We supply pumps, tanks and hoses to farms and building sites, and hoses are changed several times a day.
We need a cam-and-groove coupler: a lever-locked socket for the grooved adapters on our hoses, and a male pipe thread for the equipment.

1. Volume and cost: 20,000 a year, at no more than 7 euros each ex works, with tooling spread over three years.
2. Hose side: 1-1/2 inch adapters to A-A-59326, 53.4 mm in diameter. Their groove has a radius of 11 mm, is 5 mm deep, is centred 18 mm from the nose and has lips rounded to 3 mm. The groove figures are our estimate.
3. Equipment side: 1-1/2-11.5 NPT ports. Their bosses are up to 60 mm across and stand 40 mm proud.
4. Pressure: 10 bar in work. Every coupler is leak-tested at 15 bar.
5. Liquids: water, diesel and liquid fertiliser, outdoors, from -20 to 60 °C.
6. Flow: a clear bore of at least 34 mm.
7. Handling: no tools, and gloved hands. Shutting a lever takes no more than 150 N, wet or dry.
8. Security: once shut, it stays locked under pressure and when shaken at 10 g on a vehicle.
9. Room: it stands out no more than 65 mm from the port's face. The body and any shut lever fit inside a 105 mm circle; anything loose may hang outside it.
10. Mass: no more than 350 g.
11. Upkeep: the user changes the seal by hand, with a standard spare for this size.

## Design

**What pulls the joint apart**

Line pressure acts over the adapter's full diameter: 2,240 mm² at 10 bar gives 2.24 kN, and 3.36 kN at 15 bar. The squeezed seal adds about 0.5 kN a lever, an estimate still to be tested. Each lever therefore holds 1.12 + 0.5 = 1.6 kN along the axis. The groove's flank takes this at about 45 degrees, so each pivot carries 1.6 / 0.71 = 2.3 kN in work and 3.1 kN on test. The hand adds up to 150 N at a lever's end.

**Two levers on short pins**

The levers stand opposite each other, each on a pin between two ears. A single lever would be cheaper, but it would pull on one side of the nose and carry everything: (2.24 + 1.0) / 0.71 = 4.6 kN.

The pin is 6.4 mm in diameter. The lever is 10.4 mm wide and the gap between the ears is 11.4 mm at the pin. With 2.3 kN spread over the lever, the bending moment is 1,150 N × 3.1 mm, which gives about 140 MPa. On test it is about 190 MPa, against some 215 MPa at yield for 304 stainless steel. One lever's 4.6 kN would give 280 MPa.

**A cam that locks on the flank**

A cam whose radius simply rises to the end of its stroke would be pushed open by the line. This one passes a high point about 20 degrees before it is shut. It has two arcs. The lead arc, R8.5, bears on the groove's rounded lip and draws the adapter in. The lobe, R10, then nests in the R11 flank 2 mm inside the adapter's surface, where the load spreads better than on the lip.

Shut, the flank's push passes 0.65 mm from the pin's centre, on the side that turns the lever further shut. The lever's flat nose then rests under a block between the ears. The same block stops the lever's heel at 107 degrees open, when the lobes have left the socket.

**Seal and seat**

The user's spare decides the seal: the standard flat gasket, 55.6 × 41.3 × 6.35 mm, in nitrile rubber for diesel. Its recess is 56 mm wide under a 54 mm socket, so the lip overlaps it by 0.8 mm a side and it stays in when the hose is off. It can still be folded out by hand.

The pivots stand 23.2 mm above the seat. That gives a nominal squeeze of 1 mm, or about 0.93 mm once the pin's 0.1 mm play in the lever is taken up. An error of 0.1 mm in this height changes the squeeze by 0.1 mm, so it needs the closest control. Socket, recess and seat are turned in one chucking.

**A light body, cast close to size**

The body makes up over half the mass. In brass it would weigh three times as much, about 0.5 kg, and break the 350 g limit alone. Polypropylene is light, but it creeps under a steady load at 60 °C and would lose the squeeze. Aluminium A380 does neither.

Gravity casting has the cheaper tools, but it is slow and leaves more to machine. At 20,000 a year the cost aim favours pressure die casting. It asks for draft of 1.5 to 2 degrees, sloping steps and thin walls. The wall is 3 mm at the 60 mm waist and 5.5 mm at the 65 mm rim. The windows for the cams are cored between the ears.

The flow bore stays as cast, which keeps the tight casting skin against the liquid. It is 37.5 mm at the seat and widens to 38.8 mm at the thread's end, where about 2.6 mm of wall is left under the thread.

After casting, the body is tumbled, turned in two chuckings, and drilled and reamed in a jig, with both ears of a pair in line.

**Levers that clear the port**

A shut lever runs 13 mm past the thread's end, so it must pass beside the port's boss. Its inner side stays 33 mm from the axis and the boss reaches 30 mm. A 30 mm lever would end short of the boss, but the hand force grows as the lever shrinks: an estimated 100 N at 60 mm would become 200 N.

The levers are investment cast in 304. Aluminium would be lighter, but the lobe slides under load at every connection. Casting gives the cam's arcs and a T-section handle in one piece. Only the pivot hole is drilled and reamed, and the stop flat ground. At the neck, 150 N × 41 mm on a section of 68 mm³ gives about 90 MPa.

**Gloves and shaking**

A shut lever lies close to the boss, with little room for a gloved finger. A ring of 2 mm spring wire, 30 mm inside, hangs from each tip to pull it open.

The over-centre cam needs pressure or a squeezed gasket to hold it, so a spring-wire clip backs it up. Its straight leg passes through both ears above the lever's heel and stops the lever about 10 degrees from shut, before the high point. Further open, the lever itself covers the clip's holes. For that its heel runs almost straight into its back: cut in 3 mm deeper, it would let the clip in at 28 to 46 degrees open, and the hose could come off under pressure. A 41 g lever at 10 g loads the clip with only about 11 N. The clip is stored on the ring.

Rings and clips are bent from wire, zinc plated and baked. The pins are cropped from 304 wire, formed in one blow and knurled at one end. The gasket is compression moulded, with its flash at the upper edges.

**Order of assembly**

1. Fold the gasket and let it spring into its recess.
2. Set a lever between its ears and press in a greased pin, plain end first, until it is flush and the knurl bites.
3. Repeat on the other side.
4. Wind a ring through each lever's tip and hang a clip on it.
5. Lock in a test adapter and leak-test at 15 bar.

**Check against the brief**

1. Cost: not costed. Die casting, the as-cast bore and the formed wire parts serve it. Parts, work and the tools' share over 60,000 couplers must be priced against the 7 euros.
2. Adapter: met on the groove figures given, with 0.3 mm of room a side in the socket. Those figures are estimates, so the seat's height must be checked on real adapters before tools are cut.
3. Port: thread met, with 18.8 mm at full depth. The 22 mm spigot is shorter than the standard's full thread; a port cut one turn deep together with a spigot one turn small may not tighten. The spigot must therefore be gauged from nominal to one turn large, never small. Boss met, with 3 mm of room a side; the levers reach at most 35 mm past the port's face.
4. Pressure: not yet shown for the pins. Their margin of only about 1.1 on test assumes that the ears bear right at their inner edges; 1 mm deeper, 1,550 N × 4.1 mm gives about 250 MPa, past yield. The pins need harder-drawn 304 wire, with a certified yield above that. The 2.8 mm floor under the seat and the tightness are to be tested.
5. Liquids and temperature: nitrile suits water, diesel and the range. Aluminium, nitrile and the plated wire in the fertilisers used are to be tested, as is corrosion outdoors where stainless pins sit in aluminium.
6. Bore: met, 37.5 mm at its narrowest against 34 mm.
7. Hand force: missed when clean and dry, at an estimated 185 N. With some lubrication it is about 55 to 100 N. Grease on the cams helps until diesel washes it off. Before release, the gasket's push must fall by at least a fifth (150 / 185 = 0.81), so a smaller squeeze has to be worked out and leak-tested, also at -20 °C. As the 185 N is an estimate, the force must also be measured on clean, dry levers. Use with gloves is to be tested.
8. Security: met by sum for the estimated groove; real ones must confirm the 0.65 mm over centre. The clip guards against shaking, not a hard pull: 150 N at the handle would put about 1 kN on it and bend it. If levers can snag in use, which the buyer must be asked, it needs thicker wire. It goes in only when the lever is within about 10 degrees of shut, past the high point.
9. Room: met. It stands out 58 mm when hand-tight, or 63 mm with the port cut one turn shallow and the spigot one turn large, against 65 mm, and less when tightened, and the body and shut levers fit a 95 mm circle, against 105 mm. The removable clips, when fitted, reach out to a circle of about 110 mm; the buyer has yet to say whether they count as loose.
10. Mass: met, about 300 g.
11. Seal: met, a standard gasket changed by hand.

The model does not yet have the smaller squeeze: it still has the nominal 1 mm. Two more weak spots remain. The lever's neck starts to yield at an estimated 300 N, so a boot can bend it; it must be made deeper. Wear on the adapter's lip lowers the high point, though not the locked squeeze; repeated locking must show how fast.

design.py (build123d, millimetres) builds the pieces and their assembly, and ends with product, the parts list, where each made piece names the folder of its shop programs. Its other words: bodies: what moves as one, the first standing still; joins: how the copies of a body hold; joints: a tree, each at 0 in the pose drawn; holds_by: the pair that keeps a setting, or hand, or load; lifted: off the floor for this move; stops: copies that meet at the end of a range; order: each copy with the way it comes from, and how far; show: about six seconds of the product at work; slack: loose by nature, but captive; along: threaded on before the wire is fixed; yearly: how many are made in a year; spec: the ratings, loads, sizes and flows of such a product.

FILE: design.py
"""Cam-and-groove coupler, type B, 1-1/2 inch: a socket with two cam arms on a male taper thread."""
from math import acos, asin, atan, atan2, cos, degrees, radians, sin, tan

from build123d import *


# Body, from the threaded end upward
LENGTH = 69
THREAD_D, PITCH, TAPER = 48.26, 25.4 / 11.5, 1 / 16  # 1-1/2-11.5 NPT, ASME B1.20.1
TAPER_L, THREAD_L, THREAD_OUT = 16, 18.8, 1.6  # the crests reach the full diameter; full depth; run-out at 45 degrees, up to the shoulder
THREAD_ANGLE, THREAD_FLAT = 60, 0.15  # a coarse thread that stands bare, so its helix is modelled
THREAD_H = (PITCH - 2 * THREAD_FLAT) / 2 / tan(radians(THREAD_ANGLE / 2))
END_D = THREAD_D - TAPER * TAPER_L
END_CHAMFER, EDGE = 2, 0.7
SHOULDER_Z, SHOULDER_R, BAND_CHAMFER = 22, 1, 2
RIM_D, WAIST_D, WAIST_R = 65, 60, 1.5
BAND_Z, RIM_Z, STEP = 34.5, 62, 2  # top of the band, underside of the rim, height of their slopes
RIB_ANGLE, RIB_FOOT = 55, 5  # a rib's crest in degrees from the ears, and its feet in degrees from the crest
RIB_CROP = 0.2  # the crest is cropped to the rim's diameter
SOCKET_D = 54  # takes the 53.4 mm adapter of A-A-59326, size 1-1/2
FLOW_D = 37.5  # at the seat; the bore stays as cast, so that the liquid meets the tight skin
SEAT_Z, RECESS_D, RECESS_H, RECESS_EDGE = 24.8, 56, 6.8, 0.3  # gasket seat and recess
DRAFT, CORE_DRAFT = 2, 1.5
FLOW_END_D = FLOW_D + 2 * SEAT_Z * tan(radians(CORE_DRAFT))

# Ears and window; pairs are (outward, upward) from the pivot
PIVOT_X, PIVOT_Z, PIVOT_SINK = 33.5, 48, 7
EAR_W, EAR_ROOT, EAR_TIP, EAR_EDGE = 30, (-8, 17.3), (12.3, 3.5), 0.5
CLIP_HOLE, CLIP_HOLE_D = (8.8, 1.7), 2.8
TIP_W, TIP_R, TIP_ARC = 27, 3.2, (165, 220)  # a shallow recess round the clip hole leaves the ear whole beside the pin
WINDOW_W, WINDOW_IN = 10.9, -10  # its width at the inner end
FLOOR, FLOOR_SLOPE = (-5, -11.2), 30  # the floor leaves the socket square and then falls away, clear of the lobe
# The roof is a block between the ears: the closed arm's nose lies flat under it, and the open arm's heel flat against it
ROOF_R, ROOF_SLOPE, ROOF_EDGE = 10.8, 58, 0.8

# Gasket of A-A-59326, size 1-1/2, and how far the closed arms squeeze it
GASKET_D, GASKET_BORE, GASKET_H, SQUEEZE = 55.6, 41.3, 6.35, 1

# Adapter of A-A-59326, size 1-1/2, a separate product; its groove is estimated, with lips of R3, and placed from the nose
ADAPTER_D, GROOVE_R, GROOVE_DEPTH, GROOVE_Z = 53.4, 11, 5, 18
GROOVE = Vector(ADAPTER_D / 2 - GROOVE_DEPTH + GROOVE_R - PIVOT_X, SEAT_Z + GASKET_H - SQUEEZE + GROOVE_Z - PIVOT_Z)  # its centre, locked

# Cam arm, closed; pairs are (outward, upward) from the pivot
ARM_W, WEB_W, EYE_W, FLANGE = 10.4, 4.2, 5, 1.7
WEB_TAPER = 3.5  # the web thickens from the eye to the neck, where the hand bends it most
NECK_R = 6.8  # the corner under the head is one wide sweep, against fatigue
PIVOT_D, BOSS_R, NOSE_R = 6.5, 5.5, 2
# The lead arc draws the adapter in by its rounded lip, and is over centre 20 degrees before the stop. The lobe, nearly of the
# groove's own radius, then nests on the flank, 2 inside the lip, and carries the pressure there
LOBE_R, LOBE_ANGLE, LEAD_R, LEAD_ANGLE = 10, 223, 8.5, 221  # where the lobe touches the flank, and where the lead runs into it
HEEL_X, HEEL_H, HEEL_ROOT = 10.3, 1.4, (9.5, -3.4)  # a clip in the ear holes stops this heel 10 degrees from closed; further open, its full root bars the holes
BACK_X, KNEE_Z, BEND_Z, TOE = 10.5, -15.8, -52, (0, -60.8)
WEB_X, NECK_Z, RUNOUT_Z, WAIST_Z, SWELL_Z = 3.5, -11.2, -19, -41, -47
EYE, EYE_R, EYE_D = (4.2, -49), 4.5, 5.4
ARM_EDGE, ARM_ROOT = 0.3, 0.8
POSE, SWING = 38, 107

# Pivot pin: a push fit in both ears and free in the arm; the knurl bites into the ear that it enters by
PIN_D, KNURL_D, KNURL_L, PIN_CHAMFER = 6.4, 6.6, 7, 0.4
KNURL_TEETH, KNURL_GROOVE = 20, 0.4

# Pull ring and safety clip
RING_R, RING_WIRE, RING_PITCH, RING_TURNS = 16, 2, 2.05, 1.75  # an even helix without a crossover
CLIP_WIRE, CLIP_EYE_R, CLIP_BEND_R, CLIP_LEG, CLIP_TIP = 1.7, 3.6, 3.4, 39, 4.5
CLIP_FLARE = 50  # the wavy leg's tip opens to 3.1, and rides over the ear wherever the straight leg lies in its hole
CLIP_BENDS = [(CLIP_LEG, 180, CLIP_EYE_R), (1, 31, CLIP_EYE_R), (6, -48, CLIP_BEND_R), (7.4, 35, CLIP_BEND_R), (11.2, -CLIP_FLARE, CLIP_BEND_R)]  # straight, angle, radius

RING_YAW, RING_DROOP, RING_ROLL, RING_SLIP = 10, 11.5, 13, (-0.6, 0, -0.6)
RING_GAP = {1: -20, -1: 0}
CLIP_YAW, CLIP_DROOP, CLIP_SLIP = 40, 0.5, 1.3

PIVOT_PLANE = Plane.XZ.shift_origin((PIVOT_X, 0, PIVOT_Z))


def polar(radius, angle):
    return Vector(radius * cos(radians(angle)), radius * sin(radians(angle)))


def round_corners(sketch, *corners):
    """Rounds the sketch's corner nearest to each point by that point's radius."""
    for point, radius in corners:
        fillet(sketch.vertices().sort_by_distance(Vector(point))[0], radius)


def both_sides(shape):
    return [shape, shape.rotate(Axis.Z, 180)]


def make_ears():
    """One pair of ears as a block, drafted from the parting plane, with recessed tips."""
    (root_x, root_z), (tip_x, tip_z) = EAR_ROOT, EAR_TIP
    with BuildPart() as ears:
        with BuildSketch(PIVOT_PLANE):
            Polygon((root_x, -root_z), (tip_x, -tip_z), EAR_TIP, EAR_ROOT, align=None)
        extrude(amount=EAR_W / 2, taper=DRAFT)
        fillet(ears.edges().group_by(Axis.Y)[0], EAR_EDGE)
        with BuildSketch(PIVOT_PLANE.offset(TIP_W / 2)):
            with BuildLine():
                arc = CenterArc(CLIP_HOLE, TIP_R, TIP_ARC[0], TIP_ARC[1] - TIP_ARC[0])
                Polyline(arc @ 1, arc @ 1 + arc % 1 * tip_x, (2 * tip_x, 0), arc @ 0 - arc % 0 * tip_x, arc @ 0)
            make_face()
        extrude(amount=EAR_W / 2, taper=-DRAFT, mode=Mode.SUBTRACT)
        mirror(about=Plane.XZ)
    return ears.part


def make_window():
    """The room for one cam head, between the ears and through the wall."""
    out = EAR_TIP[0] + 1
    floor_x, floor_z = FLOOR
    eave, brow = (BOSS_R / tan(radians(SWING)), BOSS_R), polar(ROOF_R, SWING)
    with BuildPart() as window:
        with BuildSketch(PIVOT_PLANE) as outline:
            top = brow + polar(EAR_ROOT[1] - ROOF_R, ROOF_SLOPE)
            Polygon((WINDOW_IN, floor_z), FLOOR, (out, floor_z - (out - floor_x) * tan(radians(FLOOR_SLOPE))), (out, top.Y), top,
                    brow, eave, (WINDOW_IN, BOSS_R), align=None)
            round_corners(outline, (eave, ROOF_EDGE))
        extrude(amount=EAR_W / 2, both=True)
        with BuildSketch(Plane.YZ.offset(PIVOT_X + WINDOW_IN)):
            Rectangle(WINDOW_W, 2 * LENGTH)
        extrude(amount=out - WINDOW_IN, taper=-CORE_DRAFT, mode=Mode.INTERSECT)
    return window.part


def make_shell():
    """The socket's outside as cast: band, waist, rim, ribs and ears, still solid."""
    rim, waist = RIM_D / 2, WAIST_D / 2
    with BuildPart() as shell:
        with BuildSketch(Plane.XZ) as profile:
            Polygon((0, SHOULDER_Z), (rim, SHOULDER_Z), (rim, BAND_Z), (waist, BAND_Z + STEP), (waist, RIM_Z - STEP),
                    (rim, RIM_Z), (rim, LENGTH), (0, LENGTH), align=None)
            round_corners(profile, ((waist, BAND_Z + STEP), WAIST_R), ((waist, RIM_Z - STEP), WAIST_R))
        revolve(axis=Axis.Z)
        with BuildSketch(Plane.XY.offset(BAND_Z)):
            Polygon((0, 0), polar(waist, RIB_ANGLE - RIB_FOOT), polar(rim + RIB_CROP, RIB_ANGLE), polar(waist, RIB_ANGLE + RIB_FOOT), align=None)
            mirror(about=Plane.YZ)
            mirror(about=Plane.XZ)
            Circle(rim, mode=Mode.INTERSECT)
        extrude(amount=RIM_Z - BAND_Z)
        add(both_sides(make_ears()))
        add(both_sides(make_window()), mode=Mode.SUBTRACT)
    return shell.part


def make_thread_groove():
    """The groove of the taper thread, turn by turn from its run-out downward."""
    turns = []
    half = PITCH / 2 - THREAD_FLAT / 6
    depth = (half - THREAD_FLAT / 2) / tan(radians(THREAD_ANGLE / 2))
    for n in range(round(THREAD_L / PITCH) + 1):
        z = THREAD_L - n * PITCH
        height, cone = (PITCH, degrees(atan(TAPER / 2))) if n else (THREAD_OUT, 45)
        root = (END_D + TAPER * z) / 2 - THREAD_H
        with BuildPart() as turn:
            with BuildLine():
                Helix(PITCH, height, root, center=(0, 0, z), cone_angle=cone)
            with BuildSketch(Plane.XZ):
                Polygon((root, z - THREAD_FLAT / 2), (root + depth, z - half), (root + depth, z + half), (root, z + THREAD_FLAT / 2), align=None)
            sweep(is_frenet=True)
        turns.append(turn.part)
    return turns


def make_body():
    socket, lip = SOCKET_D / 2, SEAT_Z + RECESS_H
    with BuildPart() as body:
        add(make_shell())
        chamfer(body.edges().group_by(Axis.Z)[0], BAND_CHAMFER)
        chamfer(body.edges().group_by(Axis.Z)[-1], EDGE)
        with BuildSketch(Plane.XZ):  # threaded spigot
            Polygon((0, 0), (END_D / 2 - END_CHAMFER, 0), ((END_D + TAPER * END_CHAMFER) / 2, END_CHAMFER),
                    (THREAD_D / 2, TAPER_L), (THREAD_D / 2, SHOULDER_Z), (0, SHOULDER_Z), align=None)
        revolve(axis=Axis.Z)
        fillet(body.edges().filter_by_position(Axis.Z, SHOULDER_Z, SHOULDER_Z).sort_by(SortBy.RADIUS)[0], SHOULDER_R)
        for turn in make_thread_groove():
            add(turn, mode=Mode.SUBTRACT)
        with BuildSketch(Plane.XZ):  # flow bore, seat, recess and socket
            Polygon((0, 0), (FLOW_END_D / 2 + EDGE, 0), (FLOW_END_D / 2, EDGE), (FLOW_D / 2, SEAT_Z), (RECESS_D / 2, SEAT_Z), (RECESS_D / 2, lip),
                    (socket + RECESS_EDGE, lip), (socket, lip + RECESS_EDGE), (socket, LENGTH - EDGE), (socket + EDGE, LENGTH), (0, LENGTH), align=None)
        revolve(axis=Axis.Z, mode=Mode.SUBTRACT)
        with Locations(*[Pos(x, -side * EAR_W / 2, PIVOT_Z) * Rot(X=90 * side) for x in (PIVOT_X, -PIVOT_X) for side in (1, -1)]):
            CounterSinkHole(PIN_D / 2, PIVOT_SINK / 2, EAR_W / 2, 90)
        with BuildSketch(Plane.XZ):
            with Locations(*[(side * (PIVOT_X + CLIP_HOLE[0]), PIVOT_Z + CLIP_HOLE[1]) for side in (1, -1)]):
                Circle(CLIP_HOLE_D / 2)
        extrude(amount=EAR_W / 2, both=True, mode=Mode.SUBTRACT)
    return body.part


def make_arm_relief(inner_toe):
    """What is hollowed from each side of the handle, to leave a web under the back and the toe."""
    under = BACK_X - FLANGE
    crook = Vector(under, BEND_Z + FLANGE / 2)
    beyond = inner_toe + (inner_toe - crook) * 0.5
    with BuildPart() as relief:
        with BuildSketch(Plane.XZ) as outline:
            with BuildLine():
                runout = TangentArc((under, RUNOUT_Z), (WEB_X, NECK_Z), tangent=(0, 1))
                Polyline(runout @ 1, (beyond.X, NECK_Z), beyond, crook, runout @ 0)
            make_face()
            round_corners(outline, (crook, 2), (runout @ 1, 3))
        extrude(amount=ARM_W)
        split(bisect_by=Plane((0, -WEB_W / 2, EYE[1]), z_dir=Vector(0, -1, 0).rotate(Axis.X, WEB_TAPER)))
        fillet(relief.faces().sort_by(lambda face: face.normal_at().Y)[-1].edges(), ARM_ROOT)
    return relief.part


def make_arm(pivot_d=PIVOT_D):
    toe, bend = Vector(TOE), Vector(BACK_X, BEND_Z)
    across = (bend - toe).normalized().rotate(Axis.Z, 90) * FLANGE / 2
    neck, knee = (WEB_X, NECK_Z), (BACK_X, KNEE_Z)
    waist, swell = (WEB_X, WAIST_Z), (EYE[0] - EYE_R, SWELL_Z)
    centre = GROOVE + polar(GROOVE_R - LOBE_R, LOBE_ANGLE)
    lead_centre = centre + polar(LOBE_R - LEAD_R, LEAD_ANGLE)
    lead_start = 180 - degrees(asin((BOSS_R - lead_centre.Y) / LEAD_R))  # the lead starts at the flat of the nose
    reach = Vector(neck) - centre
    lobe_end = 360 + degrees(atan2(reach.Y, reach.X) - acos(LOBE_R / reach.length))  # the lobe runs tangent into the neck
    with BuildPart() as arm:
        with BuildSketch(Plane.XZ) as side:
            with BuildLine():
                lead = CenterArc(lead_centre, LEAD_R, lead_start, LEAD_ANGLE - lead_start)
                lobe = CenterArc(centre, LOBE_R, LEAD_ANGLE, lobe_end - LEAD_ANGLE)
                Polyline(lobe @ 1, neck, waist, swell, toe + across, toe - across, bend, knee,
                         HEEL_ROOT, (HEEL_X, -HEEL_H), (HEEL_X, 0), (BOSS_R, 0))
                CenterArc((0, 0), BOSS_R, 0, 90)
                Line((0, BOSS_R), lead @ 0)
            make_face()
            round_corners(side, (lead @ 0, NOSE_R), (neck, NECK_R), (waist, 6), (swell, EYE_R), (toe + across, 1), (toe - across, 0.7),
                          (bend, 3.5), (knee, 5), (HEEL_ROOT, 1.5), ((HEEL_X, -HEEL_H), 0.6), ((HEEL_X, 0), 0.6), ((BOSS_R, 0), 1))
        extrude(amount=ARM_W / 2, both=True)
        fillet(arm.edges().group_by(Axis.Y)[0] + arm.edges().group_by(Axis.Y)[-1], ARM_EDGE)
        relief = make_arm_relief(toe + across)
        add([relief, relief.mirror(Plane.XZ)], mode=Mode.SUBTRACT)
        with BuildSketch(Plane.XZ):  # raised eye for the ring
            with Locations(EYE):
                Circle(EYE_R - ARM_ROOT)
        extrude(amount=EYE_W / 2, both=True)
        with BuildSketch(Plane.XZ):
            Circle(pivot_d / 2)
            with Locations(EYE):
                Circle(EYE_D / 2)
        extrude(amount=ARM_W, both=True, mode=Mode.SUBTRACT)
    return arm.part


def pin_profile(knurl_d=KNURL_D):
    return [(0, 0), (PIN_D / 2 - PIN_CHAMFER, 0), (PIN_D / 2, PIN_CHAMFER), (PIN_D / 2, EAR_W - KNURL_L - PIN_CHAMFER),
            (knurl_d / 2, EAR_W - KNURL_L), (knurl_d / 2, EAR_W - PIN_CHAMFER), (knurl_d / 2 - PIN_CHAMFER, EAR_W), (0, EAR_W)]


def make_pin():
    with BuildPart() as pin:
        with BuildSketch(Plane.XZ):
            Polygon(*pin_profile(), align=None)
        revolve(axis=Axis.Z)
        with BuildSketch(Plane.XY.offset(EAR_W)):  # straight knurl
            with PolarLocations(KNURL_D / 2, KNURL_TEETH):
                Rectangle(KNURL_GROOVE, KNURL_GROOVE, rotation=45)
        extrude(amount=-KNURL_L, mode=Mode.SUBTRACT)
    return pin.part


def make_gasket():
    with BuildPart() as gasket:
        with BuildSketch():
            Circle(GASKET_D / 2)
            Circle(GASKET_BORE / 2, mode=Mode.SUBTRACT)
        extrude(amount=GASKET_H)
    return gasket.part


def make_ring():
    height = RING_PITCH * RING_TURNS
    with BuildPart() as ring:
        with BuildLine():
            coil = Helix(RING_PITCH, height, RING_R, center=(0, 0, -height / 2))
        with BuildSketch(Plane(coil @ 0, z_dir=coil % 0)):
            Circle(RING_WIRE / 2)
        sweep(is_frenet=True)
    return ring.part


def make_clip():
    start = Vector(CLIP_LEG, -CLIP_EYE_R)
    with BuildPart() as clip:
        with BuildLine():
            at, heading = start, Vector(-1, 0)
            for straight, angle, radius in CLIP_BENDS:
                leg = Line(at, at + heading * straight)
                bend = JernArc(leg @ 1, heading, radius, -angle)
                at, heading = bend @ 1, bend % 1
            Line(at, at + heading * CLIP_TIP)
        with BuildSketch(Plane(start, z_dir=(-1, 0, 0))):
            Circle(CLIP_WIRE / 2)
        sweep()
    return clip.part


def places(side):
    """Where arm, pin, ring and clip of one side lie: +1 is the right, -1 the left."""
    pivot = Rot(Z=90 - 90 * side) * Pos(PIVOT_X, 0, PIVOT_Z)
    arm = pivot * Rot(Y=-POSE)
    eye = arm * Pos(EYE[0], 0, EYE[1]) * Rot(Y=POSE)
    ring = eye * Pos(RING_SLIP) * Rot(Z=-side * RING_YAW) * Rot(Y=RING_DROOP) * Rot(X=side * RING_ROLL) * Pos(X=RING_R)
    link = ring * Pos(X=RING_R)
    clip = Pos(link.position) * Rot(Z=90 - side * (90 + CLIP_YAW)) * Rot(Y=CLIP_DROOP) * Pos(X=-CLIP_SLIP) * Rot(X=90)
    return {"arm": arm, "pin": pivot * Rot(X=90) * Pos(Z=-EAR_W / 2), "eye": eye, "link": link, "clip": clip,
            "ring": ring * Rot(Z=-180 * RING_TURNS + 180 + RING_GAP[side])}


def pose(arm, ring):
    return {"right arm": arm, "left arm": arm, "right ring": ring, "left ring": ring}


RIGHT, LEFT = places(1), places(-1)

if __name__ == "__main__":
    body, arm, pin, gasket, ring, clip = make_body(), make_arm(), make_pin(), make_gasket(), make_ring(), make_clip()
    assembly = Compound(children=[
        Location() * body,  # Body-1
        Pos(Z=SEAT_Z) * gasket,  # Gasket-1
        *[side["arm"] * arm for side in (RIGHT, LEFT)],  # Cam arm
        *[side["pin"] * pin for side in (RIGHT, LEFT)],  # Pivot pin
        *[side["ring"] * ring for side in (RIGHT, LEFT)],  # Pull ring
        *[side["clip"] * clip for side in (RIGHT, LEFT)],  # Safety clip
    ])

product = {
    "name": "Cam-and-groove coupler, type B, 1-1/2 NPT",
    "yearly": 20000,
    "pieces": {
        "Body": {"folder": "body", "material": "aluminium A380", "finish": "aluminium"},
        "Cam arm": {"folder": "cam_arm", "material": "stainless steel 304", "finish": "stainless steel"},
        "Pivot pin": {"folder": "pivot_pin", "material": "stainless steel 304", "finish": "stainless steel"},
        "Gasket": {"folder": "gasket", "material": "rubber NBR", "finish": "black rubber"},
        "Pull ring": {"folder": "pull_ring", "material": "spring steel", "finish": "brass"},  # zinc with yellow passivation, named by its colour
        "Safety clip": {"folder": "safety_clip", "material": "spring steel", "finish": "zinc steel"},
    },
    "bodies": {"body": ["Body-1"], "right arm": ["Cam arm-1"], "left arm": ["Cam arm-2"], "right ring": ["Pull ring-1"],
               "left ring": ["Pull ring-2"], "right clip": ["Safety clip-1"], "left clip": ["Safety clip-2"]},
    "joins": [["Pivot pin-1", "Body-1", "press"], ["Pivot pin-2", "Body-1", "press"]],
    "joints": [joint for name, side, sign in (("right", RIGHT, 1), ("left", LEFT, -1)) for joint in (
        # Empty, the arm hangs free. On an adapter, which is a separate product, the gasket's push holds it shut over centre
        {"name": f"{name} arm", "type": "hinge", "on": "body", "moves": f"{name} arm", "at": side["arm"].position, "axis": [0, -sign, 0],
         "range": [-POSE, SWING - POSE], "holds_by": "hand", "lifted": True},
        # The ring also rocks sideways and runs round through the eye
        {"name": f"{name} ring", "type": "hinge", "on": f"{name} arm", "moves": f"{name} ring", "at": side["eye"].position, "axis": [0, -sign, 0], "slack": True},
        # The clip is stored on the ring; in use it is pulled off and pushed through the ear holes, over the closed arm's heel
        {"name": f"{name} clip", "type": "hinge", "on": f"{name} ring", "moves": f"{name} clip", "at": side["link"].position, "axis": -side["link"].y_axis.direction, "slack": True})],
    "stops": [{"joint": f"{name} arm", "at": at, "between": [f"Cam arm-{n}", "Body-1"]} for n, name in ((1, "right"), (2, "left")) for at in (-POSE, SWING - POSE)],
    "order": [{"put": ["Body-1"]},
              {"put": ["Gasket-1"], "from": [0, 0, 1], "travel": 50},  # folded, and left to spring into its recess
              {"put": ["Cam arm-1"], "from": [1, 0, 0], "travel": 30},
              {"put": ["Pivot pin-1"], "from": [0, -1, 0], "travel": 40},
              {"put": ["Cam arm-2"], "from": [-1, 0, 0], "travel": 30},
              {"put": ["Pivot pin-2"], "from": [0, 1, 0], "travel": 40},
              {"put": ["Pull ring-1"], "along": "Cam arm-1"}, {"put": ["Pull ring-2"], "along": "Cam arm-2"},
              {"put": ["Safety clip-1"], "along": "Pull ring-1"}, {"put": ["Safety clip-2"], "along": "Pull ring-2"}],  # sprung on between their legs
    "show": [{"move": pose(SWING - POSE, -125), "seconds": 1.8}, {"move": pose(-POSE, -35), "seconds": 2.2},
             {"move": pose(-POSE, -40), "seconds": 0.6}, {"move": pose(0, 0), "seconds": 1.4}],
    "spec": {"size": [None, RIM_D, LENGTH], "grams": 300, "mates": [["Body-1", "1-1/2 NPT"]],
             "loads": [{"in": "Body-1", "bar": 10}, {"joint": "right arm", "newtons": 150}, {"joint": "left arm", "newtons": 150},
                       {"on": "Pivot pin-1", "newtons": 2300, "way": [0.71, 0, 0.71], "at": [PIVOT_X, 0, PIVOT_Z]}],
             "flows": [{"of": "water", "bar": 10, "in": [0, 0, 2], "out": [0, 0, LENGTH - 2], "bore": 36}]},
}
